We inspect and repair submarine power cables, and we're tired of renting vehicles that can look but can't touch. I want our own tethered underwater vehicle. It should find a cable, follow it, film it and take hold of it with an arm. We'd build ten a year for our crews, and our own technicians will look after them between jobs. It works in salt water down to 300 m, and sits on deck anywhere from -5 to 45 °C.

The body has to stay within 1.6 m long, 1.05 m wide and 0.85 m high, not counting what reaches ahead of the bow, and under 300 kg dry. It hangs from our crane on a 2 t bow shackle. Our 18 mm tether brings 600 V DC and 20 kW at most, on two separate supply legs. I want 5 km/h through the water, and it must move in any direction and stay level while the arm works. If it goes dead it has to float up by itself. The arm should reach at least 0.75 m from its shoulder, lift 3 kg at full stretch in air, and grip cables from 20 to 120 mm. The pilot needs cameras and lights, with one camera he can aim. It also carries our scanning sonar, imaging sonar, positioning beacon, altimeter, magnetometer and laser spectrometer. The magnetometer must sit away from motors and converters.

We have a decent machine and fabrication shop with welding, CNC machines and printers. Around us are firms for castings, sheet work, plastics, rubber, coatings, springs and circuit boards, so pick what suits.

---

**Holding still over a cable**

At 300 m the sea presses with 1,025 × 9.81 × 300 = 3.0 MPa. The lift case is twice the weight: 265 kg plus 30 kg for trapped water and sand gives 5.8 kN on the eye. For speed I take a front of 0.94 × 0.70 m and a drag coefficient of 1. At 5 km/h (1.39 m/s) that is ½ × 1,025 × 0.66 × 1.39² = 650 N, before the tether's drag.

A closed hull would run more easily ahead, but this vehicle spends its time standing beside a cable. I choose an open frame. The window in each side, 1,154 × 332, takes away nearly half of a 1,380 × 573 side. The sides and floor are HDPE, which is slightly lighter than water; aluminium would cost the float 1.7 kg for every litre. A 12 mm aluminium deck ties them together and carries thrusters and lifting gear. Plastic and deck grow differently, so the side plates' outer deck screws sit in slots with 2 mm of travel each way.

Four level thrusters at 45° give surge, sway and yaw. Two uprights abreast would lift the vehicle but couldn't hold its pitch. A 3 kg load hangs 1.77 m ahead of midships, which is 52 N m. I therefore use four uprights, 864 mm apart lengthwise and canted 30°. Each pushes down with 580 × cos 30° = 500 N, and up, in reverse, with less.

Each propeller, 185 mm across, takes 7.5 N m at 2,300 rpm for 580 N. A motor that fits the 66 mm pod gives 2.7 N m in 74 mm of length. Direct drive would need about 206 mm, which makes the pod some 100 mm longer even without a gearbox. The canted pods would then stand 40 mm outside the frame. A 3:1 planetary gear gives 7.7 N m instead. The pod is filled with oil, and a sprung plunger behind a diaphragm keeps it just above sea pressure, so the shaft seal never sees 3 MPa. A paired angular-contact bearing takes thrust both ways. The pod's clamp sits on two 6 mm dowels. Thrust 49 mm off them, on a 36 mm spacing, loads each with 840 N, or 30 MPa.

**Keeping the sea out and the heat moving**

The main electronics sit in three 170 mm aluminium tubes: power, junction, and an upright one for control and compass. The power tray loses 610 W. If it were cooled only through one end cap, the heat would run along 320 mm of 138 × 20 aluminium, and the far end would be 610 × 0.32 / (2 × 167 × 0.00276) = 210 K hotter. So two tapered wedges fill the gaps between the tray's edges and the tube wall, and press on both along the tray's length. I estimate 30 K above the sea, still to be tested.

All eight thrusters at full power take 8 × 3.7 = 30 A, and the vehicle 32 A in all, or 19.2 kW. That is too much for one 25 A connector contact, so both tether legs run separately to the power housing, each on a 20 A fuse. Every kind of circuit has its own connector shell, so 600 V can't be plugged into a camera. Leads are tied under the deck and along the floor, and no free length reaches a propeller.

**An arm on a floating base**

Hydraulics would add a pump and hoses to a vehicle that already has electric power, so the arm is electric. Slew, shoulder and elbow share one sealed module. In an ordinary gear train, half a degree of backlash would move the jaws by 7.6 mm at 870 mm reach. I take a strain-wave reducer of 160:1: 0.7 N m × 160 × 0.6 = 67 N m, rated at 65.

- Shoulder: the load takes 3 × 9.81 × 0.87 = 26 N m, and the arm's own weight about 37 by estimate. That is 63 of 65, which is thin.
- Elbow: the load takes 16 N m, and forearm and gripper about 10.
- Slew: it lifts nothing, and its 65 N m gives 67 N sideways at the jaws.
- Wrist: 10 N m, against 3 N m for the load held 100 mm off the axis.
- Jaws: a self-locking screw pulls 2,500 N. Half of that, on a 20 mm lever, gives each jaw 500 N at 50 mm from its pivot.

Brakes of 0.6 N m on the motor side hold 96 N m at the joint before losses. The sea pushes each joint's 30 mm neck inward with 2.1 kN, which the reducer's crossed-roller bearing carries.

**Making ten a year**

At ten vehicles nearly everything comes from plate, bar and tube. Frame plates are routed, the deck is laser-cut, rails and the two thin trays are sawn from bar, housings are turned, and clamps and arm links are milled. Aluminium in the sea is anodised and has zinc anodes nearby. Only the duct is worth a mould: we need 80 a year, and its shape would be slow to machine. Ring, four struts and collar come out as one piece of glass-filled nylon with 1% draft. Propellers come in two hands, 40 of each a year, and are printed in PA12. I buy motors, reducers, bearings, seals, drives, connectors, cameras and lamps.

The float is closed-cell foam that crushes at 4.5 MPa, routed in three blocks. Ten lead weights of 4.3 kg sit low, mostly aft, against the arm. Two are midships and come off without changing trim; I expect to leave both off with this foam.

Assembly goes from the floor up: weights, instruments, housings, arm, then the deck with its thrusters, the side plates, the float and, last, the tether's termination. Housing caps come out on jacking screws. The power tray follows its cap only after both wedges have been pushed out from the far end. An upright thruster is the slow job, since I allow for taking off float and side plate first. How long that takes our technicians is to be tried.

**Against the brief**

- Depth 300 m: to be pressure-tested. The foam crushes at 1.5 times the pressure. The junction tube, with 7 mm left under its slots, sees about 3 × 85 / 7 = 36 MPa, and an arm joint's 7 mm rear cap about 0.75 × 3 × 39² / 7² = 70 MPa.
- Size: met. The body is 1,380 of 1,600 long, 950 of 1,050 wide over the screw heads and 742 of 850 high at the lug.
- Mass: met, 265 of 300 kg.
- Crane: met on paper. The 24 mm eye has 20 mm of steel around it, so 5,800 / (2 × 20 × 20) = 7 MPa in shear. It lies 61 mm ahead of midships, so the forward lift beam takes 82% of the load and bends with about 4,750 × 900 / (4 × 25,300) = 42 MPa, against 240 at yield.
- Tether and power: met at full steady thrust, 19.2 of 20 kW. The thruster drives can peak at 8 × 6 = 48 A, and the controller holds each leg only to 18 A, or 21.6 kW in all. It must also hold both together to 33 A, or 19.8 kW; that limit isn't there yet, and is to be tested.
- 5 km/h: to be tested. Four thrusters at 45° push 1,640 N, which leaves about 1,000 N for the tether.
- Any direction, and level with the arm out: met in thrust: the stern uprights, pushing down, give 2 × 500 × 0.432 = 430 N m against 52 for the load and some 37 for the arm. Control and reverse thrust are to be tested.
- Floats up when dead: missed while the jaws hold a cable, since their self-locking screw keeps them shut; otherwise to be tested. I aim for a few kilograms light, trimmed in a tank. Before any vehicle is built, the gripper needs a release with its own stored energy, which opens the jaws under water once the power has stayed off and lets the cable drop clear, since under a level forearm the lower finger's hooked tip would hold it from below even when fully open. This release isn't in the model yet: it has to be worked out against the sea, which pulls the 16 mm rod shut with 201 × 3.0 = 600 N, and its weight must fit within the shoulder's last 2 N m.
- Arm: reach met at 870 mm for 750; grip met, 15 to 145 mm for 20 to 120; 3 kg at full stretch to be tested, with 3% in hand before the jaws' release is added.
- Cameras, lights and instruments: met, with all six instruments aboard, except that the magnetometer, and following a cable by it, are to be tested. There are three cameras, one on a pan-tilt unit, and five lamps. The magnetometer sits at the stern, about 0.7 m from the converters but less than half a metre from the nearest thruster motors. If they disturb it, it must go on a boom astern.
- -5 to 45 °C: met for the side plates' growth, 127e-6 × 607 × 25 = 1.9 mm in slots of 2 with 0.3 of play. At the bow the floor moves about 127e-6 × 680 × 25 = 2.2 mm against the deck, and the rods and the arm's post join the two without slots. Held at both ends, the post would see 6 × 69,000 × 30 × 2.1 / 325² = 250 MPa, about its yield, so its head must be made to slide unless the floor is shown to give enough. That, and the electronics on a hot deck, are to be tested.
- Ten a year: these processes suit it; the shop hours are still to be worked out.

Some weak spots stay open. Propeller tips run 2 mm from the duct. I estimate that soaking opens this to 2.7, and that a full sideways flow then takes up to 2.5 of it, so this is the first thing to test. Unless more than that 0.2 mm is left, the blades must be shortened. The raised arm, slewed to port, passes the pan-tilt camera by about 10 mm. Slew, shoulder and elbow have no hard stops and rely on encoders and brakes. Stops must be added before release.

design.py (build123d, millimetres) builds the pieces and their assembly, and ends with product, the parts list, where each made piece names the folder of its shop programs. Its other words: bodies: what moves as one, the first standing still; joins: how the copies of a body hold; joints: a tree, each at 0 in the pose drawn; stops: copies that meet at the end of a range; loops: pins that close a linkage; couples: gears, screws, belts and cables; springs: their two ends; cables: drawn only; order: each copy with the way it comes from, and how far; show: about six seconds of the product at work; bends: pressed aside as the other moves; yearly: how many are made in a year; spec: the ratings, loads, sizes and flows of such a product; drives: what moves each axis; tools: tool points with their payload; balances: it walks, flies, swims or balances; tolerances: datums, sizes and fits that matter, by piece. Part 1 of 5:

FILE: design.py
"""Tethered ROV for inspecting submarine cables: open plastic frame, foam float, eight ducted thrusters
three pressure housings, a five-function electric arm and a pan-tilt camera.
x forward, y to port, z up; the skids stand on z = 0."""
from collections import defaultdict, namedtuple
from functools import cache
from math import acos, atan, copysign, cos, hypot, pi, radians, sin, tan

from build123d import *


# ---- Frame ----
WIDTH, SIDE_T = 940, 20
INNER = WIDTH / 2 - SIDE_T
STERN, BOW, SIDE_H = -670, 710, 573
SKID_CUT, STERN_CUT, BOW_CUT = 44, (48, 45), (65, 75)
HUMP_X, HUMP_CHORD, HUMP_TOP = 432, 328, 630
ARCH_R, ARCH_Z = 102, 430
WINDOW_AFT, WINDOW_FORE, WINDOW_LOW, WINDOW_HIGH, WINDOW_CUT = -587, 567, 66, 398, 60
SLOT_L, SLOT_H, SLOT_Z, SLOT_PITCH = 114, 44, 500, 190
EDGE_R = 3
EDGE_BREAK = 0.35  # on both faces of the deck, the lifting lug and the upper arm
FLOOR_Z, FLOOR_T, FLOOR_AFT, FLOOR_FORE, FLOOR_RIM = 30, 25, -655, 695, 100
FLOOR_TOP = FLOOR_Z + FLOOR_T
FLOOR_SCREW_X = [-605 + 152.5 * k for k in range(9)]
BARREL_D, BARREL_L, BARREL_IN = 10, 20, 22
DECK_Z, DECK_T, DECK_AFT, DECK_FORE = 410, 12, -650, 690
DECK_TOP = DECK_Z + DECK_T
NOTCH_HALF, NOTCH_Y, TONGUE = 112, 228, (-362, 328)
RAIL_W, RAIL_H = 20, 30
GROWTH = 2  # the side plates grow and shrink by this much against the deck, from -5 to 45 C
RAIL_X, RAIL_L, RAIL_SCREWS, RAIL_FEET = 220, 190, (-75, 54, 77), (-50, 25)
CLEAT_X, CLEAT_L, CLEAT_SCREWS, CLEAT_FEET = 585, 74, (-22, 22), (-10, 10)
BEAM_X, BEAM_T, BEAM_H, BEAM_SCREWS, BEAM_FEET = 95, 20, 95, (38, 80), (-370, -240, 370)
LUG_T, LUG_X, LUG_R, LUG_TOP, LUG_SCREWS = 20, 40, 68, 742, (25, 70)
LUG_EYE, LUG_RIM, LUG_LEAN = 24, 20, 35  # the eye, the steel outside it, and its angle forward, toward the centre of mass
LUG_EYE_R = LUG_R - LUG_RIM - LUG_EYE / 2
LUG_EYE_AT = (LUG_X + LUG_EYE_R * sin(radians(LUG_LEAN)), LUG_TOP - DECK_TOP - LUG_R + LUG_EYE_R * cos(radians(LUG_LEAN)))
ROD_D, ROD_L = 12, DECK_Z - FLOOR_TOP
ROD_AT = [(-165, -380), (165, 380), (680, -140), (680, 140)]
STAY_Y, STAY_FOOT, STAY_HEAD, STAY_RISE, STAY_EYE_T = 382, 52, -138, 27, 8
STAY_LUG, STAY_LUG_H = 20, 37
STAY_RUN, STAY_DROP = STAY_FOOT - STAY_HEAD, ROD_L - 2 * STAY_RISE
BOOM_X, BOOM_Y, BOOM_L, BOOM_T, BOOM_H, BOOM_TIP = 590, -427, 370, 25, 40, (15, 45)
BOOM_LAMP_X = 320
FLUXGATE_AT, FLUXGATE_BOX, FLUXGATE_HOLES = (-615, 0), (66, 25, 24), 20  # at the stern, far from arm, lamps and converters
WEIGHT, WEIGHT_HOLES = (200, 80, 24), (-70, 70)
# The lead trims the vehicle level against its arm, and 4 kg light in sea water; weights come off as payload goes on
MIDSHIP_WEIGHTS = [(-60, -220, 0), (45, 260, 90)]  # under the float's centre, so that they come off with no change of trim
WEIGHT_AT = [(-612, y, 90) for y in (-305, -95, 115, 325)] + [(-330, 45, 90), (-330, 255, 90), (-467, 400, 0), (-262, 400, 0)] + MIDSHIP_WEIGHTS
ANODE_AT, ANODE_H = [(-600, -60), (-600, 60), (500, -60), (500, 60)], 16  # under the deck; each port cap has one too
ARM_ANODE, ARM_ANODE_STUD = (20, 10), 5  # one on each link of the arm

# Cable ties; no free length of cable reaches a propeller
TIE_H, TIE_STUD, LEAD_D, SUPPLY_D = 15, 10, 8, 10
THRUSTER_TIES = [(-170, 302), (195, 313), (-150, 324), (215, 335)]  # stern and bow level, stern and bow upright
INLET_TIE, MODEM_TIE = (305, 160), (240, 22)
RISER_FOOT, RISER_HEAD = 43, {-1: 70, 1: 155}  # where the bow thrusters' leads leave the floor, to starboard, and reach the deck
POST_TIES = [(560, -435), (560, 415)]  # on floor and deck, behind each bow post
FLUXGATE_TIES, PAN_TIES = [(-320, 0), (-150, 0)], [(600, 12), (600, -12)]
DECK_TIES = ([(x, side * y) for x, y in THRUSTER_TIES + [INLET_TIE] for side in (-1, 1)] + [(x, side * y) for side, x in RISER_HEAD.items() for _, y in THRUSTER_TIES[1::2]]
             + PAN_TIES + POST_TIES + [MODEM_TIE])
ARM_TIES, LAMP_TIES = [(190, -370), (330, -370), (640, -160.5)], [(560, -415), (560, 430)]
JUNCTION_TIES = [(430, -185), (430, 185), (430, -170)]  # the lamps of each side, and the camera
BILGE_TIES = ARM_TIES + LAMP_TIES + POST_TIES + JUNCTION_TIES + FLUXGATE_TIES + [(RISER_FOOT, -y) for _, y in THRUSTER_TIES[1::2]]
CROSS_TIE = (484, -395)  # stands athwartships, for the starboard lamp
LEG_TIES, JUMPER_TIE = (85, 195, 300), (270, 188)  # each 600 V leg: three ties under the deck, and one between the two housings
LINK_TIES = (120, 220)

# ---- Float ----
FLOAT_AFT, FLOAT_FORE, FLOAT_Y, FLOAT_H, FLOAT_CORNER = -652, 690, 448, 190, 40
FLOAT_BEVEL, BOW_BEVEL = (55, 45, 45), (16, 16, 15)  # run, drop and blend radius
SPINE_W, CHANNEL, FLOAT_FOOT = 120, 12, 8
FLOAT_SCREW_Z, INSERT_D, INSERT_L = 551, 16, 25  # the top screws of the side plates go into inserts in the float
WELL_R, WELL_Y = 118, 305
REBATE_Y, CUTTER_R, GALLERY = 427, 11, (-215, 107, 120, 390)
FLOAT_BOLTS, SPINE_BOLTS, WASHER_SEAT = [(-270, 310), (270, 310)], [(-520, 0), (520, 0)], (42, 20)
BUMPER, BUMPER_Z, BUMPER_SCREWS = (800, 60, 15), 75, (-350, -120, 120, 350)
SONAR_AT, SONAR_D, SONAR_H = (30, -290), 80, 270
BEACON_AT, BEACON_D, BEACON_H = (-297, -180), 48, 288
TETHER_AT, TETHER_D = (-8, 30), 18
TETHER_WAY = (60, 50)  # its length, and its reach from the middle: the tether's two angled plugs pass down beside the lug

# ---- Thrusters: z runs from the duct's exit to the tail, x toward the connector ----
LEVEL_Z, VECTOR, STERN_EXIT, BOW_EXIT = 205, 45, (-493, 222), (263, 355)
CANT, UPRIGHT_EXIT = 30, (285, 551)
DUCT_L, DUCT_BORE, DUCT_EXIT, DUCT_LIP, THROAT, DRAFT = 85, 189, 200, 213, 62, 0.01
STRUT_T, STRUT_ANGLE = 4.5, 30
TAB_X, TAB_W, TAB_H, TAB_SCREW_Z, TAB_BEND = DUCT_EXIT / 2 + 0.15, 12, 19, 13, 4
GUARD_BORE, GUARD_T, GUARD_RING, SPOKE_W, SPOKES = 182, 3, 80, 3.5, 8
PROP_D, PROP_PITCH, BLADES, HUB_D, HUB = 185, 140, 3, 42, (22, 63)
BLADE = [(15, 36, 16), (40, 58, 10), (65, 76, 6.5), (94, 88, 3.5)]  # radius, chord, thickness; 580 N of thrust bends the tips by 2
BLADE_EDGE, BLADE_FILLET = 1.2, 2
POD_D, POD_THREAD, POD_BORE = 66, 62, 58
NOSE_TIP, COLLAR, COLLAR_BORE, COLLAR_D, COLLAR_SCREW_Z = 66, (95, 129), 56, 64, 103
COLLAR_SCREWS = 4  # one between each two struts, so that a cross flow doesn't tip the duct onto the blades
TUBE, TAIL_D, TAIL_END, TAIL_THREAD, POD_END = (135, 258), 70, 280, 60, 304
COVER_FLOOR, TAIL_BOSS_D, TAIL_BOSS_END = 301, 20, 310
POD_PORT_Z, POD_FLAT = 269, 32
BLEED_Z, BLEED_FLAT = 85, 22.5
SPANNER_W, NOSE_FLAT, NOSE_FLAT_Z, TUBE_FLAT_Z = 14, 25, 115, 160  # the tube's flats take the same spanner as the tail's
SEAL_Z, THRUST_BEARING, TAIL_BEARING = (72, 79, 104.5), (106, 122), 238
SHIM_D, SHIM_T = 18, 0.5  # chosen so that the circlip just enters its groove: it keeps the paired bearing's inner rings together
SHAFT_CLIP = (THRUST_BEARING[0] - SHIM_T - 1, THRUST_BEARING[0] - SHIM_T)
FRONT_BEARING, SHIELD_T, SIZE_6802, SIZE_6900 = (158, 163), 3.5, (15, 24, 5), (10, 22, 6)
WAVE_SPRING, WAVE_GAP = (16, 21.6, 0.25), 1.6  # a wave spring behind the tail bearing loads both of the rotor's bearings with 40 N
REDUCER, REDUCER_D, REDUCER_HUB, REDUCER_RATIO = (125, 155), 48, 20, 3
DRIVE_HEX, DRIVE_HEX_L, HEX_PLAY = 12, 13, 0.14  # across the flats of the thrusters' and the wrist's shafts
END_ROOM = 1  # between a propeller's or the wrist's shaft and its gear, so that the bearing alone takes the thrust
STATOR, ROTOR, ROTOR_D, ROTOR_BORE = (160, 234), (166, 230), 35, 14
SHAFT_D, SHAFT_TIP, PIN_Z, PIN_D, PIN_L = 12, 24, 59, 5, 32
DIAPHRAGM_Z, RIM_T, RIM_GAP, TAIL_BORE = 289, 2, 1.6, 46  # the cover squeezes the diaphragm's rim by a fifth
PISTON_D, SKIRT_BORE, SPRING_SEAT, SPRING_SPIGOT, FOLD_Z = 34, 28, 287, 15.2, 293
STEM_D, STROKE = 8, (-4, 5)  # the plunger rides in and out with the oil's volume, 11 ml in all
K6 = 0.003  # on the radius of a journal that turns with its inner ring
CLAMP_Z, CLAMP_W, CLAMP_D, CLAMP_LUG = 215, 50, 78, (74, 15)
# The clamp's solid foot lies on its bracket under two M8, and two dowels take the thrust, 840 N each
MOUNT_SCREWS, MOUNT_DOWELS, MOUNT_DOWEL = (63, 14), (49, 18), (6, 20)
PINCH_LUG, PINCH_SCREWS = 55, (47, 7)  # two M6 of their own, at 4 N m, close the ring on the pod
HANGER_W, BRACKET_T, HANGER_GAP, HANGER_FEET = 50, 12, 42, (-15, 15)
HANGER_L = DECK_Z - LEVEL_Z - HANGER_GAP
CANT_ROOT, CANT_FEET = (120, 205), (138, 187)

CAN_D, CAN_BORE, LONG_CAN, SHORT_CAN = 170, 150, 400, 150
TRAY_BORE, SEAL_LAND = 146, 28  # the long tube is narrower between its two sealing lands
CAP_FLANGE, CAP_SPIGOT, CAP_CIRCLE, PORT_CIRCLE, VENT_R, EARTH_R = 16, 20, 160, 96, 64, 34
CAP_RINGS, CAP_CORD, CAP_GROOVE = (4, 12), 3.53, (2.8, 4.7)
# A tray hangs on one cap by an angle, and is wired before it goes into its tube.
TRAY_FACE, TRAY_ANGLE, TRAY_ANGLE_HOLES = 10, (60, 30, 4), (20, 22, 17)  # the angle's length, legs and wall; its holes across, on the tray and on the cap
Tray = namedtuple("Tray", "can width thick gap length")
# The power tray passes the sealing lands 6 clear. Two wedges, spread with thermal paste, then go in from the far end; drawn up with 1 N m,
# they centre the tray and press on it and on the wall with 3 kN. Its 610 W of losses warm it 30 K above the sea
TAPER, TRAY_CORNER, TRAY_DOWEL = 1 / 32, 7, (4, 10)
WEDGE_W, WEDGE_HEAD, WEDGE_DRAW = 30, 8, 6  # its width on the wall, its head's thickness, and the travel left under the head
WEDGE_HEAD_X, WEDGE_JACK_X, WEDGE_SCREW_X = 31, 37, 45
WEDGE_TONGUE, TRAY_GROOVE = (4, 2), (4.3, 2.5)  # width and depth
TRAYS = {"Power tray": Tray(LONG_CAN, 138, 20, 12, 320), "Junction tray": Tray(SHORT_CAN, 120, 10, 2, 104), "Electronics tray": Tray(SHORT_CAN, 120, 10, 2, 104)}
CAN_Z, POWER_X, JUNCTION_X, ELECTRONICS_AT = 127, 140, 350, (-65, -110)  # tubes and cradles stay above the frame's underside
CRADLE_T, CRADLE_R, CRADLE_HALF, CRADLE_BOLT, CRADLE_EAR, CRADLE_BAY = 20, 95, 118, 106, 16, 68
CRADLE_Y = {LONG_CAN: 150, SHORT_CAN: 50}
CRADLE_AT = [(x, side * CRADLE_Y[can]) for x, can in ((POWER_X, LONG_CAN), (JUNCTION_X, SHORT_CAN)) for side in (-1, 1)]
# A flat in each cradle and cap lies in a slot across the tube, which so neither slides nor turns. The slots leave room for the frame's growth
KEY_FLAT, KEY_W = 82, CRADLE_T + 1.2
# Bought modules on the trays: width, length, height
DRIVE, CONVERTER, CONTACTOR, FUSE_BLOCK = (50, 52, 22), (56, 117, 24), (60, 56, 38), (90, 50, 38)
MODEM, COMPASS, SWITCH, CHOPPER, TRAY_PLUG = (80, 76, 25), (40, 40, 22), (56, 70, 16), (40, 100, 25), (20, 60, 25)
BOARD, BOARD_HOLES, BOARD_T, SPACER_H = (100, 90), (92, 82), 1.6, 12
CONTROL_SOCKETS = {"supply": (30, -30), "modem": (0, -30), "instruments": (-30, -30), "compass": (-40, 10), "switch": (42, 10),
                   "contactor": (40, -12), "depth": (-22, 36), "leak": (0, 36), "power leak": (13, 36), "junction leak": (26, 36)}
LEAK_PROBE, LEAK_R = (16, 8, 3), 68  # one at the lowest point of each housing
DIMMER_SOCKETS = [(40, 0)] + [(x, y) for y in (-38, 38) for x in (26, 0, -26)]  # supply, CAN and five lamps

# ---- Arm ----
SLEW_AT, SLEW_TOP = (790, -240), 193  # the slew joint's cap stays above the frame's underside
SHOULDER_AHEAD, SHOULDER_OFFSET = 105, 35  # the shoulder hangs ahead of the slew joint, and its link lies inboard, clear of the boom
UPPER_ARM, ARM_T, ARM_W, LINK_FLOOR = 330, 24, 52, 8
LINK_END, PINCH_X, SLIT = 34, 23, 2  # a link's end is slit, and pinches its hub
ARM_RISE, FOREARM_RISE = 38, -10
SLEW_SWING = (-40, 80)  # from straight ahead: the raised arm stays clear of the pan-tilt camera, however that is turned
SHOULDER_SWING = (-65, 45)  # from level: the arm works on the seabed, and its elbow clears the boom at any slew
BRACKET_X, BRACKET_L, BRACKET_Y, BRACKET_W, BRACKET_BASE = 630, 65, (2 - INNER, -175), 70, 30
BRACKET_BOLTS = [(660, -395 + 67 * k) for k in range(4)]
ARM_POST, ARM_POST_HOLES = (60, 20), 18  # ties the bracket to the deck, behind the side plate's bow post
# Joint module: z runs from the link's seat to the rear cap, x toward the mounting pad
JOINT_D, JOINT_THREAD, JOINT_BORE, JOINT_BODY, CAP_FLOOR, JOINT_END = 96, 90, 86, (14, 144), 151, 158
PAD_X, PAD_Z, PAD_L, PAD_HOLES, PAD_STEP, PAD_GRIP = 44, 85, 32, (12, 8), 5, 21
JOINT_PORT_Z, JOINT_FLAT, ANODE_FLAT = 113, 45.5, 46.5
NECK_D, HUB_HEX, HUB_END = 30, 24, 0.2 - ARM_T  # at 300 m the sea presses this neck with 2.1 kN onto the reducer's bearing
OUTPUT_SEAL, OUTPUT_SEALS, SEAL_SHOULDER, JOINT_SCREWS = (42, 6), (2, 8), (14, 17), 8
OUTPUT_D, OUTPUT_L, FLANGE_T, OUTPUT_CIRCLE, PILOT_D, PILOT_L = 60, 30, 6, 42, 20, 3
GEAR_D, GEAR, GEAR_CIRCLE, GEAR_RATIO = 85, (40, 67), 74, 160
MOTOR_D, MOTOR, MOTOR_ROTOR_D = 56, (78, 98), 36
PLATE_D, PLATE, POST_CIRCLE, JOINT_BEARINGS, WAY_R = 76, (98, 106), 66, (70, 99), 23
BRAKE_D, BRAKE_L, BRAKE_CIRCLE, MOTOR_SHAFT, JOINT_BOARD_Z, JOINT_BOARD_D = 40, 13, 48, (56, 117), 126, 74
ENCODER_ROD_D, ENCODER_ROD, MAGNET = 3, (9, 121), (118, 124)  # the rod brings the hub's angle through reducer and rotor to the board
ENCODER_ROD_PLAY, REAM_STOCK, REAM_ROOM = 0.02, 0.2, 2  # h9 bright rod, bonded in a long H7 seat that holds it clear of the rotor's bore
JOINT_SOCKETS = {"in": (0, -27), "out": (0, 27), "motor": (29, 0), "brake": (-13, -23), "hall": (-13, 23)}
NOTCH_R, NOTCHES = 4.5, {"motor": 25, "out": 115, "in": 245}  # the leads come up through the board's rim to its sockets
SHAFT_FLAT, SHAFT_FLATS = 3.3, [(MOTOR_SHAFT[0], GEAR[1] - 1), (PLATE[1] + 2, MOTOR_SHAFT[1])]
# Forearm and gripper: z runs from the elbow's axis to the jaws. A tube's connectors turn with its motor as it is screwed on
FORE_D, FORE_THREAD, FORE_BORE, FORE_FLAT, MOTOR_BORE = 60, 54, 50, 27.5, 43
FORE_TUBE, FORE_WEB, FORE_PORT_Z, WRIST_Z, WRIST_BEARING = (56, 223), (192, 197), 88, 244, (208, 226)
GRIP_TUBE, GRIP_WEB, GRIP_PORT_Z = (253, 447), (397, 402), 285
GEARMOTOR_D, GEARMOTOR_PILOT, GEARMOTOR_CIRCLE, WRIST_MOTOR_L, JAW_MOTOR_L, WRIST_HEX_L = 42, 22, 35, 92, 100, 17.5
WRIST_HEX_PLAY = 0.08  # a greased sliding fit
# A slim nut, at 12 N m, clamps the inner rings of the wrist's paired bearing, and so preloads it
WRIST_THREAD, WRIST_NUT_D, WRIST_NUT_L, WRIST_NUT_FLATS, WRIST_NUT_COLLAR = (20, 1), 27, 6, 24, (23.6, 2)
FORK, FORK_GAP, FORK_W, JAW_PIVOT, JAW_Z = (461, 497), 22.4, 34, 20, 487
JAW_T, JAW_SWING, PUSH_D, TANG_D, TANG_T, LEVER_W = 22, 30, 16, 14, 7, 17
JAW_VEE, JAW_KNEE, JAW_TIP = (-13, 50), (-27, 106), (-70, 104)  # the finger's inner edge, from its pivot; the jaws hold cables of 15 to 145
TINE_T, TINE_GAP, TINE_ROOT, SAW_D, SAW_AT = 5, 1, 66, 100, (-42, 84)  # each finger has two tines, which pass between the other's
PIVOT_D, PIVOT_L, JAW_PIN, JAW_PIN_L, PUSH_END = 6, 32, 8, 20, JAW_Z + 9
LEVER_T = (JAW_T - TANG_T) / 2 - 0.2
JAW_TRAVEL = round(JAW_PIVOT * tan(radians(JAW_SWING)), 1)
NUT_Z, SCREW_END, SCREW_LEAD = 416, 444, 1.5

# ---- Instruments
INSTRUMENT_D, RING_T, STEM_W, STEM_HOLES, LONG_STEM, SHORT_STEM = 66, 20, 28, 8, 117, 52
RING_LUG = (53, 10)
INSTRUMENT_X, LAMP_Y, HIGH_LAMP_Y, CAMERA_Y = 660, 350, 200, -255
LAMP_FACE, CAMERA_FACE, CAMERA_FLAT = 45, 50, 32
BLOCK_X, BLOCK, BLOCK_BORES = 650, (90, 160, 40), (42, 117)
ACTUATOR_D, ACTUATOR_L, ACTUATOR_EARS, ACTUATOR_HOLES = 60, 60, 36, 12
ANGLE, YOKE_L, YOKE_Y, TILT_RISE, TILT_ARM_L, TILT_CAMERA_Y = (80, 60, 6), 90, 63, 42, 40, -66
ALTIMETER_AT, SPECTROMETER_AT, IMAGER_AT = (-320, -255), (0, 40), (645, 300)

COARSE = {3: 0.5, 4: 0.7, 5: 0.8, 6: 1, 8: 1.25, 10: 1.5}
CLEAR = {3: 3.4, 4: 4.5, 5: 5.5, 6: 6.6, 8: 9, 10: 11}
CAP_HEAD = {3: (5.5, 2.5), 4: (7, 3), 5: (8.5, 4), 6: (10, 5), 8: (13, 6), 10: (16, 8)}
SUNK_HEAD = {5: 11.2, 6: 13.44}
PORT, PLUG, CLOSURE_PITCH = (12, 1.5), (8, 1), 1.5
# Each kind of circuit has a connector of its own size, so that no plug goes onto another voltage
Series = namedtuple("Series", "connector plug stud flats nose sleeve length")
SIGNAL = Series("Connector", "Cable plug", PORT[0], 19, 16, 22, 56)  # 24 V and data
ARM_BUS = Series("Arm connector", "Arm plug", PORT[0], 19, 14, 22, 56)  # 48 V and CAN
PHASES = Series("Thruster connector", "Thruster plug", 16, 22, 22, 28, 60)  # 600 V from a drive
SUPPLY = Series("Supply connector", "Supply plug", 20, 27, 26, 32, None)  # 600 V from the tether, on the same contacts at all six; its plugs are angled
BOOT_L, BOOT_Z = 15, 34  # the boot by which the cable leaves an angle plug
# A cap's ports from aft to fore, the lower of each pair first
CAP_SERIES = {"Power cap": (PHASES, PHASES, SUPPLY, SIGNAL, PHASES, PHASES), "Junction cap": (SIGNAL, SIGNAL, SUPPLY, SUPPLY, SIGNAL, SIGNAL), "Port cap": (SIGNAL,) * 6}
THRUSTER_PORTS, POWER_IN, POWER_OUT = (1, 5, 0, 4), 2, 3  # POWER_OUT gives 24 V to port, and 48 V to starboard
TWO_LAMPS, DATA_OUT, JUNCTION_OUT, TETHER_IN = range(4)
X, Y, Z = Vector(1, 0, 0), Vector(0, 1, 0), Vector(0, 0, 1)
BASE = (Align.CENTER, Align.CENTER, Align.MIN)


# ================= Features =================
Bore = namedtuple("Bore", "at along d depth through pitch seat sink reamed", defaults=(False, 0, None, 0, False))


def clear(at, along, m, depth, **more):
    """Clearance hole right through, for a screw of size m."""
    return Bore(Vector(at), along, CLEAR[m], depth, True, **more)


def tapped(at, along, m, depth, through=False, pitch=None):
    return Bore(Vector(at), along, m, depth, through, pitch or COARSE[m])


def drilled(at, along, d, depth, through=True, **more):
    return Bore(Vector(at), along, d, depth, through, **more)


def sink(holes):
    """Cuts a table of holes. A blind thread's core hole runs three pitches deeper."""
    tools = []
    for h in holes:
        mouth = Plane(h.at, z_dir=h.along)
        tools.append(Solid.make_cylinder(h.d / 2, h.depth, mouth))
        if h.pitch and not h.through:
            tools.append(Solid.make_cylinder((h.d - h.pitch) / 2, h.depth + 3 * h.pitch, mouth))
        if h.seat:
            tools.append(Solid.make_cylinder(h.seat[0] / 2, h.seat[1], mouth))
        if h.sink:
            tools.append(Solid.make_cone(h.sink / 2 + 1, h.d / 2, (h.sink - h.d) / 2 + 1, mouth.offset(-1)))
    add(tools, mode=Mode.SUBTRACT)


def polar(r, angle, z=0):
    return Vector(r * cos(radians(angle)), r * sin(radians(angle)), z)


def circle(d, count, z, first=0):
    return [polar(d / 2, first + 360 * k / count, z) for k in range(count)]


def outline(points):
    """A face from its corners; a third number rounds that corner."""
    corners, ends, edges = [Vector(p[0], p[1]) for p in points], [], []
    for k, p in enumerate(points):
        here = corners[k]
        back, on = (corners[k - 1] - here).normalized(), (corners[(k + 1) % len(points)] - here).normalized()
        if len(p) > 2:
            half = acos(back.dot(on)) / 2
            run, crown = p[2] / tan(half), p[2] / sin(half) - p[2]
            ends.append((here + back * run, here + on * run, here + (back + on).normalized() * crown))
        else:
            ends.append((here, here, None))
    for k, (start, end, crown) in enumerate(ends):
        edges.append(Edge.make_line(ends[k - 1][1], start))
        if crown is not None:
            edges.append(Edge.make_three_point_arc(start, crown, end))
    face = Face(Wire(edges))
    return face if face.normal_at().Z > 0 else -face


def turn(profile):
    """Revolves a half section of (radius, z) about z."""
    revolve(Plane.XZ * outline(profile), Axis.Z)


def disc(d, z0, z1, mode=Mode.ADD):
    add(Solid.make_cylinder(d / 2, z1 - z0, Plane.XY.offset(z0)), mode=mode)


def slab(x0, x1, y0, y1, z0, z1, mode=Mode.ADD):
    add(Solid.make_box(abs(x1 - x0), abs(y1 - y0), abs(z1 - z0), Plane((min(x0, x1), min(y0, y1), min(z0, z1)))), mode=mode)


def flat(way, distance, z, length):
    """A flat milled across a round piece."""
    add(Solid.make_box(100, length, 20, Plane(way * distance + Z * z, x_dir=Z.cross(way), z_dir=way).shift_origin(way * distance + Z * (z - length / 2) - Z.cross(way) * 50)), mode=Mode.SUBTRACT)


def hex_face(flats):
    return outline([tuple(polar(flats / 2 / cos(pi / 6), 60 * k))[:2] for k in range(6)])


def hexagon(flats, z0, z1, mode=Mode.ADD):
    extrude(Plane.XY.offset(z0) * hex_face(flats), z1 - z0, mode=mode)


def hex_end(flats, z0, z1, play=HEX_PLAY):
    """Six flats milled on a shaft, to slide into a hexagon of this size."""
    extrude(Plane.XY.offset(z0) * Face(Wire.make_circle(flats), [hex_face(flats - play).outer_wire()]), z1 - z0, dir=Z, mode=Mode.SUBTRACT)


def spigot(z, way, thread, bore):
    """Male half of a screwed closure, from its shoulder: relief, thread, and a spigot grooved for a 2 mm O-ring."""
    r, land, root = thread / 2, bore / 2 - 0.04, bore / 2 - 1.5
    steps = [(r - 1.2, 0), (r - 1.2, 3), (r, 3), (r, 8), (r - 1, 9), (land, 9), (land, 14), (root, 14), (root, 16.8), (land, 16.8), (land, 19.4), (land - 0.6, 20)]
    return [(a, z + way * b) for a, b in steps]


def socket(z, way, thread, bore):
    """Female half, from its mouth: thread, relief, and the lead-in of the H8 sealing bore."""
    r = thread / 2
    return [(a, z + way * b) for a, b in [(r, 0), (r, 9), (r + 0.2, 9), (r + 0.2, 12), (bore / 2 + 0.6, 12), (bore / 2, 13.6)]]


def groove(r, root, z0, z1):
    return [(r, z0), (root, z0), (root, z1), (r, z1)]


def thread(male, d, pitch, start, end):
    return {"male": male, "d": d, "pitch": pitch, "from": list(Vector(start)), "to": list(Vector(end))}


def spigot_thread(z, way, d):
    return thread(True, d, CLOSURE_PITCH, Z * (z + 3 * way), Z * (z + 9 * way))


def socket_thread(z, way, d):
    return thread(False, d, CLOSURE_PITCH, Z * z, Z * (z + 9 * way))


def threads_of(holes):
    return [thread(False, h.d, h.pitch, h.at, h.at + h.along * h.depth) for h in holes if h.pitch]


def frame(origin, z=Z, x=None):
    return Plane(Vector(origin), x_dir=x, z_dir=z).location


def point(place, at):
    return Plane(place).from_local_coords(Vector(at))


def heading(place, way):
    return point(place, way) - place.position


def over(place, holes, grip=0):
    """Where the screws of these holes bear, over a piece that is grip thick."""
    return [place * frame(h.at - h.along * grip, -h.along) for h in holes]


# ================= Where the units stand =================
def level_thruster(exit_at, side, toe):
    return frame((exit_at[0], side * exit_at[1], LEVEL_Z), polar(1, side * toe * VECTOR), Z)


def upright_thruster(end, side):
    return frame((end * HUMP_X, side * UPRIGHT_EXIT[0], UPRIGHT_EXIT[1]), Vector(0, side * sin(radians(CANT)), -cos(radians(CANT))), X * -end)


Thruster = namedtuple("Thruster", "name place clamp bracket hand level end side")
THRUSTERS = []
for level in (True, False):
    for end, fore_aft in ((-1, "stern"), (1, "bow")):
        for side, beam in ((-1, "starboard"), (1, "port")):
            place = level_thruster(BOW_EXIT if end > 0 else STERN_EXIT, side, -end) if level else upright_thruster(end, side)
            lugs = Z if level else Vector(0, -side * cos(radians(CANT)), -sin(radians(CANT)))
            face = Vector(-end * sin(radians(VECTOR)), -side * cos(radians(VECTOR)), 0) if level else X * end
            clamp = frame(point(place, Z * CLAMP_Z), lugs.cross(face), lugs)
            bracket = clamp * frame((HANGER_GAP, CLAMP_LUG[1] + BRACKET_T / 2, 0), X, Z) if level else frame((end * (HUMP_X + CLAMP_LUG[1] + BRACKET_T / 2), 0, DECK_Z), X * side, Y * side)
            THRUSTERS.append(Thruster(f"{fore_aft} {beam} {'level' if level else 'upright'} propeller", place, clamp, bracket, end * side, level, end, side))

POWER = frame((POWER_X, 0, CAN_Z), Y, -X)
JUNCTION = frame((JUNCTION_X, 0, CAN_Z), Y, -X)
ELECTRONICS = frame((*ELECTRONICS_AT, FLOOR_TOP + CAP_FLANGE + SHORT_CAN / 2), Z, X)
SLEW = frame((*SLEW_AT, SLEW_TOP), -Z, -X)
TURRET = Pos(*SLEW_AT, SLEW_TOP)
SHOULDER = TURRET * frame((SHOULDER_AHEAD, SHOULDER_OFFSET, -PAD_STEP - PAD_X), -Y, Z)
BRACKET = Pos(BRACKET_X, SLEW_AT[1], FLOOR_TOP)
POST = Pos(BRACKET_X + ARM_POST[0] / 2, BRACKET_Y[0] + ARM_POST[1] / 2, FLOOR_TOP + BRACKET_BASE)
FLUXGATE = Pos(*FLUXGATE_AT, FLOOR_TOP)
ARM_WAY, FORE_WAY = (Vector(cos(radians(a)), 0, sin(radians(a))) for a in (ARM_RISE, FOREARM_RISE))
LINK = frame(SHOULDER.position, Y, ARM_WAY)
ELBOW = frame(SHOULDER.position + ARM_WAY * UPPER_ARM, -Y, FORE_WAY)
SHOULDER_OUT, ELBOW_OUT = (frame(at.position, -Y, ARM_WAY) for at in (SHOULDER, ELBOW))
FOREARM = frame(point(ELBOW, Z * PAD_Z), FORE_WAY, Y.cross(FORE_WAY))
BOOM = frame((BOOM_X, BOOM_Y + BOOM_T, DECK_Z), -Y, X)
BOW_BLOCK = frame((BLOCK_X, 0, FLOOR_TOP), X, Y)
PAN = frame((BLOCK_X, 0, FLOOR_TOP + BLOCK[1]), Z, Y)
YOKE = Pos(BLOCK_X, 0, FLOOR_TOP + BLOCK[1] + ACTUATOR_L)
TILT = YOKE * frame((0, YOKE_Y - ANGLE[2], TILT_RISE), -Y, X)
TILT_ARM = YOKE * Pos(0, YOKE_Y - ANGLE[2] - ACTUATOR_L, TILT_RISE)
TILT_CAMERA = YOKE * frame((0, TILT_CAMERA_Y, TILT_RISE), X, Z)
DECK_CLAMPS = [(stem, what, frame((INSTRUMENT_X, y, DECK_Z - stem), X, Z)) for stem, what, y in
               [(LONG_STEM, "Lamp", -LAMP_Y), (LONG_STEM, "Lamp", LAMP_Y), (SHORT_STEM, "Lamp", HIGH_LAMP_Y), (SHORT_STEM, "Camera", CAMERA_Y)]]
BOOM_CLAMP = frame((BOOM_X + BOOM_LAMP_X, BOOM_Y + BOOM_T + SHORT_STEM, DECK_Z - sum(BOOM_TIP) / 2), X, -Y)
RAILS = [frame((end * RAIL_X, side * (INNER - RAIL_W / 2), DECK_TOP), Z, X * end) for end in (-1, 1) for side in (-1, 1)]
CLEATS = [frame((end * CLEAT_X, side * (INNER - RAIL_W / 2), DECK_TOP), Z, X * end) for end in (-1, 1) for side in (-1, 1)]
BEAMS = [Pos(end * BEAM_X, 0, DECK_TOP) for end in (-1, 1)]
LUG = frame((0, 0, DECK_TOP), -Y, X)
STAY_FEET = [frame((-side * STAY_FOOT, side * (STAY_Y - (STAY_EYE_T + STAY_LUG) / 2), FLOOR_TOP), Z, Y * side) for side in (-1, 1)]
STAY_HEADS = [frame((-side * STAY_HEAD, side * (STAY_Y - (STAY_EYE_T + STAY_LUG) / 2), DECK_Z), -Z, Y * side) for side in (-1, 1)]
WEIGHTS = [Pos(x, y, FLOOR_Z) * Rot(Z=a) for x, y, a in WEIGHT_AT]
# Each leg of the tether runs straight under the deck, from the termination to above its plug.
LEG_WAYS = {side: Vector(JUNCTION_X, side * (SHORT_CAN / 2 + CAP_FLANGE + BOOT_Z)) - Vector(TETHER_AT) for side in (-1, 1)}
LEG_TIE_AT = {side: [frame(Vector(*TETHER_AT, DECK_Z) + way * ((x - TETHER_AT[0]) / way.X), -Z, way) for x in LEG_TIES] for side, way in LEG_WAYS.items()}
JUMPER_TIE_AT = {side: frame((JUMPER_TIE[0], side * JUMPER_TIE[1], FLOOR_TOP), Z, Y) for side in (-1, 1)}
CRADLES = [frame((x, y, CAN_Z), -Y, X) for x, y in CRADLE_AT]


def plan_of(places):
    return [(place.position.X, place.position.Y) for place in places]


def spots(places, holes):
    """The plan positions of holes in placed pieces."""
    return [(round(q.X, 2), round(q.Y, 2)) for place in places for q in (point(place, h.at) for h in holes)]


# ================= Hole tables =================
def rail_holes(screws, feet):
    return [tapped((x, -RAIL_W / 2, RAIL_H / 2), Y, 6, RAIL_W, True) for x in screws], [tapped((x, 0, 0), Z, 6, 17) for x in feet]


RAIL_SIDE, RAIL_FOOT = rail_holes(RAIL_SCREWS, RAIL_FEET)
CLEAT_SIDE, CLEAT_FOOT = rail_holes(CLEAT_SCREWS, CLEAT_FEET)
BEAM_END = [tapped((0, side * INNER, z), Y * -side, 6, 17) for side in (-1, 1) for z in BEAM_SCREWS]
BEAM_FOOT = [tapped((0, y, 0), Z, 6, 17) for y in BEAM_FEET]
BEAM_MID = [clear((-BEAM_T / 2, 0, z), X, 10, BEAM_T) for z in LUG_SCREWS]
LUG_EDGE = [tapped((end * (BEAM_X - BEAM_T / 2), z, 0), X * -end, 10, 18) for end in (-1, 1) for z in LUG_SCREWS]
LUG_FACE = [tapped((TETHER_AT[0] + x, 225, -LUG_T / 2), Z, 8, LUG_T, True) for x in (-24, 24)]
SIDE_SLOTS = [(end * (mid + x), DECK_TOP + RAIL_H / 2) for end in (-1, 1) for mid, row in ((RAIL_X, RAIL_SCREWS), (CLEAT_X, CLEAT_SCREWS)) for x in row]
SIDE_SCREWS = ([(x, FLOOR_Z + FLOOR_T / 2) for x in FLOOR_SCREW_X],
               SIDE_SLOTS + [(end * BEAM_X, DECK_TOP + z) for end in (-1, 1) for z in BEAM_SCREWS], [(end * BEAM_X, FLOAT_SCREW_Z) for end in (-1, 1)])
SIDE_HOLES = [clear((x, z, SIDE_T), -Z, 6, SIDE_T) for row in SIDE_SCREWS for x, z in row if (x, z) not in SIDE_SLOTS]
ROD_ENDS = [tapped((0, 0, 0), Z, 6, 17), tapped((0, 0, ROD_L), -Z, 6, 17)]
STAY_LUG_HOLES = [tapped((0, 0, 0), Z, 6, 17), tapped((STAY_LUG / 2, 0, STAY_RISE), -X, 6, STAY_LUG, True)]
HANGER_FOOT = [tapped((x, 0, HANGER_L), -Z, 6, 17) for x in HANGER_FEET]


def mount_holes(spot, along):
    """A bracket's holes for a pod clamp's screws and dowels."""
    return ([clear(spot(s * MOUNT_SCREWS[1], MOUNT_SCREWS[0]), along, 8, BRACKET_T) for s in (-1, 1)]
            + [drilled(spot(s * MOUNT_DOWELS[1], MOUNT_DOWELS[0]), along, MOUNT_DOWEL[0] + 0.04, BRACKET_T, reamed=True) for s in (-1, 1)])


def beside_pod(along, out):
    """A point of the cant plate, along the upright pod from its clamp and out from its axis."""
    c, s = cos(radians(CANT)), sin(radians(CANT))
    return UPRIGHT_EXIT[0] + (CLAMP_Z + along) * s - out * c, UPRIGHT_EXIT[1] - DECK_Z - (CLAMP_Z + along) * c - out * s


CANT_FOOT = [tapped((y, 0, 0), -Y, 6, 17) for y in CANT_FEET]
CANT_EYE = mount_holes(lambda along, out: (*beside_pod(along, out), BRACKET_T / 2), -Z)
HANGER_EYE = mount_holes(lambda along, out: (along, -BRACKET_T / 2, out - HANGER_GAP), Y)
CLAMP_EYE = [clear((PINCH_SCREWS[0], -CLAMP_LUG[1], s * PINCH_SCREWS[1]), Y, 6, CLAMP_LUG[1]) for s in (-1, 1)]
CLAMP_NUT = [tapped((PINCH_SCREWS[0], CLAMP_LUG[1], s * PINCH_SCREWS[1]), -Y, 6, CLAMP_LUG[1], True) for s in (-1, 1)]
CLAMP_FOOT = [tapped((MOUNT_SCREWS[0], CLAMP_LUG[1], s * MOUNT_SCREWS[1]), -Y, 8, CLAMP_LUG[1], True) for s in (-1, 1)]
CLAMP_DOWELS = [drilled((MOUNT_DOWELS[0], CLAMP_LUG[1], s * MOUNT_DOWELS[1]), -Y, MOUNT_DOWEL[0] - 0.02, MOUNT_DOWEL[1] / 2 - 1, False, reamed=True) for s in (-1, 1)]
GUARD_GRIP = TAB_X + GUARD_T - DUCT_BORE / 2 - DRAFT * (THROAT - TAB_SCREW_Z) + 0.06
GUARD_HOLES = [clear(p, (Z * p.Z - p).normalized(), 3, 9) for p in circle(2 * (TAB_X + GUARD_T), 4, TAB_SCREW_Z, STRUT_ANGLE)]
NOSE_HOLES = [tapped(p, (Z * p.Z - p).normalized(), 5, 10) for p in circle(COLLAR_BORE, COLLAR_SCREWS, COLLAR_SCREW_Z, STRUT_ANGLE + 45)]
NOSE_PORT = [tapped((-BLEED_FLAT, 0, BLEED_Z), X, PLUG[0], 11, True, PLUG[1])]
COLLAR_HOLES = [clear(h.at - h.along * (COLLAR_D - COLLAR_BORE) / 2, h.along, 5, 5, sink=SUNK_HEAD[5]) for h in NOSE_HOLES]
TAIL_PORTS = [tapped((POD_FLAT, 0, POD_PORT_Z), -X, PHASES.stud, 11, True, PORT[1]), tapped((-POD_FLAT, 0, POD_PORT_Z), X, PLUG[0], 10, True, PLUG[1])]
TAIL_WAYS = [drilled((s * 18, 0, TAIL_BEARING), Z, 7, 14) for s in (-1, 1)]
TAIL_EARTH, EARTH_LUG_T, EARTH_BARREL = [tapped((0, 16, TAIL_BEARING + 14), -Z, 3, 6.5)], 0.8, (6.5, 0, 7)
COVER_VENTS = [drilled(p, -Z, 3, POD_END - COVER_FLOOR) for p in circle(26, 4, POD_END)]
SHIELD_WAYS = [drilled(p, Z, 4, SHIELD_T) for p in circle(36, 3, REDUCER[1])]  # for the oil
SHAFT_HOLES = [drilled((SHAFT_D / 2, 0, PIN_Z), -X, PIN_D + 0.03, SHAFT_D, reamed=True)]


def can_holes(length):
    return [tapped(p, Z * -end, 5, 12) for end in (-1, 1) for p in circle(CAP_CIRCLE, 4, end * length / 2, 45)]


CAP_SCREWS = [clear(p, -Z, 5, CAP_FLANGE) for p in circle(CAP_CIRCLE, 4, CAP_FLANGE, 45)]
CAP_PORTS = {cap: [tapped(polar(PORT_CIRCLE / 2, angle, CAP_FLANGE), -Z, series.stud, 14, False, PORT[1]) for angle, series in zip((330, 30, 270, 90, 210, 150), row)]
             for cap, row in CAP_SERIES.items()}
CAP_JACKS = [tapped(p, -Z, 5, CAP_FLANGE, True) for p in circle(CAP_CIRCLE, 2, CAP_FLANGE, 90)]  # two M5 x 40 screws jack the cap out of its tube
CAP_VENT = [tapped((VENT_R, 0, CAP_FLANGE), -Z, PLUG[0], 11, False, PLUG[1])]
CAP_WAYS = {cap: [drilled(h.at, -Z, h.d - h.pitch, CAP_FLANGE + CAP_SPIGOT) for h in ports + CAP_VENT] for cap, ports in CAP_PORTS.items()}
CAP_EARTH = [tapped((0, -EARTH_R, -CAP_SPIGOT), Z, 3, 6.5)]
CAP_ANODE = [tapped((0, 0, CAP_FLANGE), -Z, 6, 11)]
ANGLE_TO_TRAY = [clear((s * TRAY_ANGLE_HOLES[0], TRAY_ANGLE[2], -TRAY_ANGLE_HOLES[1]), -Y, 4, TRAY_ANGLE[2]) for s in (-1, 1)]
ANGLE_TO_CAP = [clear((s * TRAY_ANGLE_HOLES[0], TRAY_ANGLE_HOLES[2], -TRAY_ANGLE[2]), Z, 4, TRAY_ANGLE[2]) for s in (-1, 1)]
ANGLE_SEAT = Pos(0, TRAY_FACE, -CAP_SPIGOT)
CAP_TRAY = [tapped(point(ANGLE_SEAT, h.at + h.along * h.depth), Z, 4, 9.5) for h in ANGLE_TO_CAP]
# One dowel in each leg of its angle centres the power tray on the cap, and leaves its direction to the wedges.
ANGLE_DOWELS = [drilled((0, h.at.Y, h.at.Z), h.along, TRAY_DOWEL[0] + 0.04, h.depth, reamed=True) for h in (ANGLE_TO_CAP[0], ANGLE_TO_TRAY[0])]
CAP_DOWEL, TRAY_DOWEL_SEAT = ([drilled(point(ANGLE_SEAT, h.at + h.along * h.depth) + Z * z, h.along, TRAY_DOWEL[0] - 0.02, TRAY_DOWEL[1] - h.depth, False, reamed=True)]
                              for h, z in zip(ANGLE_DOWELS, (0, LONG_CAN / 2)))
CAP_HOLES = {cap: CAP_WAYS[cap] + CAP_PORTS[cap] + CAP_VENT + CAP_EARTH + CAP_ANODE + CAP_TRAY + CAP_DOWEL * (cap == "Power cap") for cap in CAP_PORTS}
CAP_FEET = [tapped(p, -Z, 6, 15) for p in circle(110, 4, CAP_FLANGE)]
CRADLE_HOLES = [clear((s * CRADLE_BOLT, 0, 0), -Y, 8, CAN_Z - FLOOR_TOP) for s in (-1, 1)]
CRADLE_CAP_HOLES = [clear((s * CRADLE_BOLT, CRADLE_EAR, 0), -Y, 8, CRADLE_EAR) for s in (-1, 1)]


def on_tray(tray, across, along, face, turned=False):
    return frame((across, TRAY_FACE - TRAYS[tray].thick * (face < 0), along), Y * face, Z if turned else X)


def ears(size):
    return [clear((0, s * (size[1] / 2 + 4), 3), -Z, 3, 3) for s in (-1, 1)]


BOARD_POSTS = [clear((a * BOARD_HOLES[0] / 2, b * BOARD_HOLES[1] / 2, BOARD_T), -Z, 3, BOARD_T) for a in (-1, 1) for b in (-1, 1)]
MODULES = {"Thruster drive": DRIVE, "Arm converter": CONVERTER, "Auxiliary converter": CONVERTER, "Contactor": CONTACTOR, "Fuse block": FUSE_BLOCK,
           "Brake chopper": CHOPPER, "Tray plug": TRAY_PLUG, "Carrier modem": MODEM, "Compass unit": COMPASS, "Network switch": SWITCH}
DRIVE_ROWS = (-93, -24, 45, 114)
# On each tray: the piece, its place across and along, the face, and whether it lies crosswise
TRAY_LOADS = {tray: [(piece, on_tray(tray, *seat)) for piece, *seat in rows] for tray, rows in {
    "Power tray": [("Thruster drive", a, z, 1) for z in DRIVE_ROWS for a in (-33, 33)]
    + [("Arm converter", -30, 31, -1), ("Auxiliary converter", 30, 31, -1), ("Contactor", 0, 130, -1, True), ("Fuse block", 0, -115, -1),
       ("Brake chopper", 0, -59, -1, True), ("Tray plug", 0, -139, 1, True)],  # the fuses lie just behind the far cap
    "Junction tray": [("Carrier modem", 0, 10, -1, True), ("Dimmer board", 0, 1, 1), ("Tray plug", 0, -41, -1, True)],
    "Electronics tray": [("Compass unit", -32, 0, -1), ("Network switch", 24, 0, -1), ("Control board", 0, 1, 1)]}.items()}


def tray_ends(tray):
    t = TRAYS[tray]
    near = t.can / 2 - CAP_SPIGOT - t.gap
    return near - t.length, near


def tray_holes(tray):
    """Tapped right through a thin tray, and blind in the thick one."""
    t = TRAYS[tray]
    seats = [(point(place, (h.at.X, h.at.Y, 0)), heading(place, -Z), 3) for name, place in TRAY_LOADS[tray] for h in (ears(MODULES[name]) if name in MODULES else BOARD_POSTS)]
    seats += [(point(ANGLE_SEAT, h.at + h.along * h.depth) + Z * t.can / 2, -Y, 4) for h in ANGLE_TO_TRAY]
    return [tapped([round(c, 2) for c in p], Y * round(way.Y), m, *((t.thick, True) if t.thick <= 10 else (m + 5.5,))) for p, way, m in seats]


TRAY_END = tray_ends("Power tray")[0]
WEDGE_END = TRAY_END - WEDGE_DRAW - WEDGE_HEAD
TRAY_DRAW = [tapped((s * WEDGE_SCREW_X, 0, TRAY_END), Z, 5, 18) for s in (-1, 1)]
WEDGE_EYE = [drilled((WEDGE_SCREW_X, 0, WEDGE_END), Z, 6, WEDGE_HEAD)]
WEDGE_JACK = [tapped((WEDGE_JACK_X, 0, WEDGE_END), Z, 5, WEDGE_HEAD, True)]  # moved to this thread, the screw pushes the wedge out again
PAD_SCREWS = [tapped((PAD_X, a * PAD_HOLES[0], PAD_Z + b * PAD_HOLES[1]), -X, 6, 10.5) for a in (-1, 1) for b in (-1, 1)]

JOINT_PORTS = [tapped((0, s * JOINT_FLAT, JOINT_PORT_Z), Y * -s, PORT[0], 9, True, PORT[1]) for s in (-1, 1)]
JOINT_ANODE = [tapped((-ANODE_FLAT, 0, PAD_Z), X, 5, ARM_ANODE_STUD + 1.5)]
GEAR_SEATS = [tapped(p, Z, 5, 9.5) for p in circle(GEAR_CIRCLE, JOINT_SCREWS, GEAR[1])]
POST_SEATS = [tapped(p, -Z, 3, 7) for p in circle(POST_CIRCLE, 3, PLATE[0], 60)]
PLATE_POSTS = [clear(p, -Z, 3, PLATE[1] - PLATE[0]) for p in circle(POST_CIRCLE, 3, PLATE[1], 60)]
PLATE_BRAKE = [tapped(p, -Z, 3, PLATE[1] - PLATE[0], True) for p in circle(BRAKE_CIRCLE, 3, PLATE[1], 60)]
PLATE_WAY = [drilled((WAY_R, 0, PLATE[1]), -Z, 6, PLATE[1] - PLATE[0])]
HUB_HOLES = [clear(p, Z, 6, FLANGE_T) for p in circle(OUTPUT_CIRCLE, JOINT_SCREWS, OUTPUT_L - FLANGE_T)]
HUB_END_HOLE = [tapped((0, 0, HUB_END), Z, 8, 19)]
HUB_ROD_SEAT = drilled((0, 0, OUTPUT_L + PILOT_L), -Z, ENCODER_ROD_D, OUTPUT_L + PILOT_L - ENCODER_ROD[0], False, reamed=True)
HUB_ROD_HOLE = drilled(HUB_ROD_SEAT.at, -Z, ENCODER_ROD_D - REAM_STOCK, HUB_ROD_SEAT.depth + REAM_ROOM, False)
GEAR_OUTPUT = [tapped(p, Z, 6, 14) for p in circle(OUTPUT_CIRCLE, JOINT_SCREWS, OUTPUT_L)]
FRONT_KEY = [drilled(p, Z, 4, 3, False) for p in circle(82, 2, 1)]
REAR_KEY = [drilled(p, -Z, 4, 4, False) for p in circle(82, 2, JOINT_END)]


def pinch_holes(x):
    """Across the slit in a link's end: clear on one side, tapped on the other."""
    return [clear((x, ARM_W / 2, ARM_T / 2), -Y, 8, ARM_W / 2), tapped((x, -ARM_W / 2, ARM_T / 2), Y, 8, ARM_W / 2, True)]


LINK_EDGE = [tapped((x, ARM_W / 2, ARM_T / 2), -Y, 5, 6, True) for x in LINK_TIES]
LINK_ANODE = [tapped((UPPER_ARM / 2, -ARM_W / 2, ARM_T / 2), Y, 5, ARM_ANODE_STUD + 1.5)]
LINK_PINCH, TURRET_PINCH = pinch_holes(-PINCH_X) + pinch_holes(UPPER_ARM + PINCH_X), pinch_holes(-PINCH_X)
TURRET_PAD_Y = SHOULDER_OFFSET - PAD_Z
TURRET_HOLES = [clear((SHOULDER_AHEAD + a * PAD_HOLES[0], TURRET_PAD_Y + b * PAD_HOLES[1], ARM_T), -Z, 6, ARM_T + PAD_STEP, seat=(11, ARM_T + PAD_STEP - PAD_GRIP))
                for a in (-1, 1) for b in (-1, 1)]
BRACKET_FACE, BRACKET_PAD_Z = SLEW_AT[0] - PAD_X - BRACKET_X, SLEW_TOP - PAD_Z - FLOOR_TOP
BRACKET_FOOT = [tapped((x - BRACKET_X, y - SLEW_AT[1], 0), Z, 10, 20) for x, y in BRACKET_BOLTS]
BRACKET_PAD = [clear((BRACKET_FACE, a * PAD_HOLES[0], BRACKET_PAD_Z + b * PAD_HOLES[1]), -X, 6, PAD_GRIP) for a in (-1, 1) for b in (-1, 1)]
POST_L, POST_GRIP = DECK_Z - FLOOR_TOP - BRACKET_BASE, 21
POST_FOOT = [tapped((s * ARM_POST_HOLES, 0, 0), Z, 8, 21.5) for s in (-1, 1)]
POST_HEAD = [tapped((s * ARM_POST_HOLES, 0, POST_L), -Z, 6, 17) for s in (-1, 1)]
BRACKET_POST = [clear((*p, 0), Z, 8, BRACKET_BASE, seat=(14, BRACKET_BASE - POST_GRIP)) for p in spots([BRACKET.inverse() * POST], POST_FOOT)]
ROOT_FLOOR = PAD_X + 10
ROOT_HOLES = [clear((a * PAD_HOLES[0], b * PAD_HOLES[1], PAD_X), Z, 6, ROOT_FLOOR - PAD_X) for a in (-1, 1) for b in (-1, 1)]
FORE_PORTS = [tapped((0, s * FORE_FLAT, FORE_PORT_Z), Y * -s, PORT[0], 8, True, PORT[1]) for s in (-1, 1)]
WRIST_MOTOR, JAW_MOTOR = ([tapped(p, -Z, 4, 9) for p in circle(GEARMOTOR_CIRCLE, 4, web[0], 45)] for web in (FORE_WEB, GRIP_WEB))
FORE_WEB_HOLES, GRIP_WEB_HOLES = ([clear(p, -Z, 4, web[1] - web[0]) for p in circle(GEARMOTOR_CIRCLE, 4, web[1], 45)] for web in (FORE_WEB, GRIP_WEB))
WRIST_KEY = [drilled((s * FORE_D / 2, 0, FORE_TUBE[1] + 10), X * -s, 5.5, 5, False) for s in (-1, 1)]  # for a pin spanner DIN 1810 B 58-62
GRIP_PORT = [tapped((0, -FORE_FLAT, GRIP_PORT_Z), Y, PORT[0], 8, True, PORT[1])]
FORK_ANODE = [tapped((0, FORK_W / 2, FORK[0] + ARM_ANODE[0] / 2 + 1), -Y, 5, (FORK_W - FORK_GAP) / 2, True)]
FORK_HOLES = [drilled((s * JAW_PIVOT, FORK_W / 2, JAW_Z), -Y, PIVOT_D - 0.02, FORK_W, reamed=True) for s in (-1, 1)]
PIN_WAY = [drilled((0, FORK_W / 2, JAW_Z), -Y, JAW_PIN + 0.5, FORK_W)]
TANG_HOLE = [drilled((0, TANG_T / 2, JAW_Z), -Y, JAW_PIN - 0.02, TANG_T, reamed=True)]
JAW_HOLE = [drilled((0, 0, JAW_T / 2), -Z, PIVOT_D + 0.05, JAW_T, reamed=True)]


def stem_holes(stem):
    return [tapped((stem, s * STEM_HOLES, 0), -X, 5, 11.5) for s in (-1, 1)]


RING_EYE, RING_NUT = [clear((8 - RING_LUG[0], RING_LUG[1], 0), -Y, 5, RING_LUG[1])], [tapped((8 - RING_LUG[0], -RING_LUG[1], 0), Y, 5, RING_LUG[1], True)]
BOOM_FOOT = [tapped((x, 0, BOOM_T / 2), -Y, 6, 17) for x in (20, 80)]
BOOM_LAMP = [clear((BOOM_LAMP_X, -sum(BOOM_TIP) / 2 + s * STEM_HOLES, BOOM_T), -Z, 5, BOOM_T) for s in (-1, 1)]
FLUXGATE_FOOT = [clear((s * FLUXGATE_HOLES, 0, FLUXGATE_BOX[2]), -Z, 5, FLUXGATE_BOX[2]) for s in (-1, 1)]
BLOCK_FOOT = [tapped((s * 35, 0, 0), Y, 6, 15) for s in (-1, 1)]
BLOCK_TOP = [tapped((s * ACTUATOR_EARS, BLOCK[1], 0), -Y, 5, 12) for s in (-1, 1)]
BLOCK_SET = [tapped((-BLOCK[0] / 2, z, 0), X, 6, 13, True) for z in BLOCK_BORES]
ACTUATOR_OUT = [tapped((0, s * ACTUATOR_HOLES, ACTUATOR_L), -Z, 5, 8) for s in (-1, 1)]
YOKE_BASE = [clear((s * ACTUATOR_HOLES, 0, ANGLE[2]), -Z, 5, ANGLE[2]) for s in (-1, 1)]
YOKE_WALL = [tapped((s * ACTUATOR_EARS, YOKE_Y - ANGLE[2], TILT_RISE), Y, 5, ANGLE[2], True) for s in (-1, 1)]
TILT_SHELF = CAMERA_FLAT + ANGLE[2]
TILT_HUB = [clear((0, -ANGLE[2], s * ACTUATOR_HOLES), Y, 5, ANGLE[2]) for s in (-1, 1)]
TILT_SEAT = [clear((s * 12, TILT_CAMERA_Y - YOKE_Y + ANGLE[2] + ACTUATOR_L, TILT_SHELF), -Z, 5, ANGLE[2]) for s in (-1, 1)]
CAMERA_FOOT = [tapped((CAMERA_FLAT, 0, s * 12), -X, 5, 8) for s in (-1, 1)]
WEIGHT_NUTS = [tapped((x, 0, 0), -Z, 8, 18) for x in WEIGHT_HOLES]
BUMPER_HOLES = [drilled((y, 0, BUMPER[2]), -Z, 5.5, BUMPER[2]) for y in BUMPER_SCREWS]


def feet(span):
    """Two tapped holes in an instrument's foot."""
    return [tapped((0, s * span / 2, 0), Z, 6, 17) for s in (-1, 1)]


STANDING = {"Scanning sonar": (Pos(*SONAR_AT, DECK_TOP), feet(56)), "Acoustic beacon": (Pos(*BEACON_AT, DECK_TOP), feet(34)),
            "Altimeter": (Pos(*ALTIMETER_AT, FLOOR_TOP), feet(26)), "Spectrometer": (Pos(*SPECTROMETER_AT, FLOOR_TOP), feet(66)),
            "Imaging sonar": (Pos(*IMAGER_AT, FLOOR_TOP), feet(80))}
BASE_CAP = ELECTRONICS * frame(Z * -SHORT_CAN / 2, -Z, X)
CAP_LUG = frame(CAP_EARTH[0].at, -Z, X)
CAP_PROBE = frame((0, -LEAK_R, -CAP_SPIGOT), -Z, X)
TRAY_PROBE = frame((0, TRAY_FACE - TRAYS["Electronics tray"].thick / 2, tray_ends("Electronics tray")[0]), -Z, X)


def standing(*names):
    return [p for n in names for p in spots([STANDING[n][0]], STANDING[n][1])]


# Deck: screws from below, flush screws from above (M6, M5), and tapped holes
DECK_UP = spots(RAILS, RAIL_FOOT) + spots(CLEATS, CLEAT_FOOT) + spots(BEAMS, BEAM_FOOT) + standing("Scanning sonar", "Acoustic beacon")
DECK_DOWN = {"hangers": spots([t.bracket for t in THRUSTERS if t.level], HANGER_FOOT), "cant plates": spots([t.bracket for t in THRUSTERS if not t.level], CANT_FOOT),
             "boom": spots([BOOM], BOOM_FOOT), "rods": ROD_AT + spots(STAY_HEADS, STAY_LUG_HOLES[:1]) + spots([POST], POST_HEAD)}
DECK_DOWN_M5 = [p for stem, _, place in DECK_CLAMPS for p in spots([place], stem_holes(stem))]
FLOAT_BOLT_AT = [(x, side * y) for side in (-1, 1) for x, y in FLOAT_BOLTS] + SPINE_BOLTS
DECK_HOLES = ([clear((*p, DECK_T), -Z, 6, DECK_T) for p in DECK_UP]
              + [clear((*p, DECK_T), -Z, 6, DECK_T, sink=SUNK_HEAD[6]) for row in DECK_DOWN.values() for p in row]
              + [clear((*p, DECK_T), -Z, 5, DECK_T, sink=SUNK_HEAD[5]) for p in DECK_DOWN_M5]
              + [clear((*p, DECK_T), -Z, 10, DECK_T) for p in FLOAT_BOLT_AT] + [tapped((*p, DECK_T), -Z, 6, DECK_T, True) for p in ANODE_AT]
              + [tapped((*p, DECK_T), -Z, 5, DECK_T, True) for p in DECK_TIES + plan_of(LEG_TIE_AT[-1] + LEG_TIE_AT[1])])
# Bottom frame: M6 and M10 from below, M8 from above
FLOOR_UP = {"rods": ROD_AT + spots(STAY_FEET, STAY_LUG_HOLES[:1]), "altimeter": standing("Altimeter"), "instruments": standing("Spectrometer", "Imaging sonar"),
            "blocks": spots([BOW_BLOCK], BLOCK_FOOT) + spots([BASE_CAP], CAP_FEET)}
BARRELS = [(x, side * (INNER - BARREL_IN)) for side in (-1, 1) for x in FLOOR_SCREW_X]
FLOOR_HOLES = ([clear((*p, FLOOR_T), -Z, 6, FLOOR_T) for row in FLOOR_UP.values() for p in row]
               + [clear((*p, FLOOR_T), -Z, 8, FLOOR_T) for p in spots(WEIGHTS, WEIGHT_NUTS) + spots(CRADLES, CRADLE_HOLES)]
               + [clear((*p, FLOOR_T), -Z, 10, FLOOR_T) for p in BRACKET_BOLTS] + [drilled((*p, FLOOR_T), -Z, BARREL_D + 0.1, FLOOR_T) for p in BARRELS])
FLOOR_TAPS = [tapped((*p, FLOOR_T), -Z, 5, 13) for p in BILGE_TIES + [CROSS_TIE] + plan_of(JUMPER_TIE_AT.values()) + spots([FLUXGATE], FLUXGATE_FOOT)]
FLOOR_EDGE = [drilled((x, side * INNER, FLOOR_T / 2), Y * -side, CLEAR[6], 34, False) for side in (-1, 1) for x in FLOOR_SCREW_X]
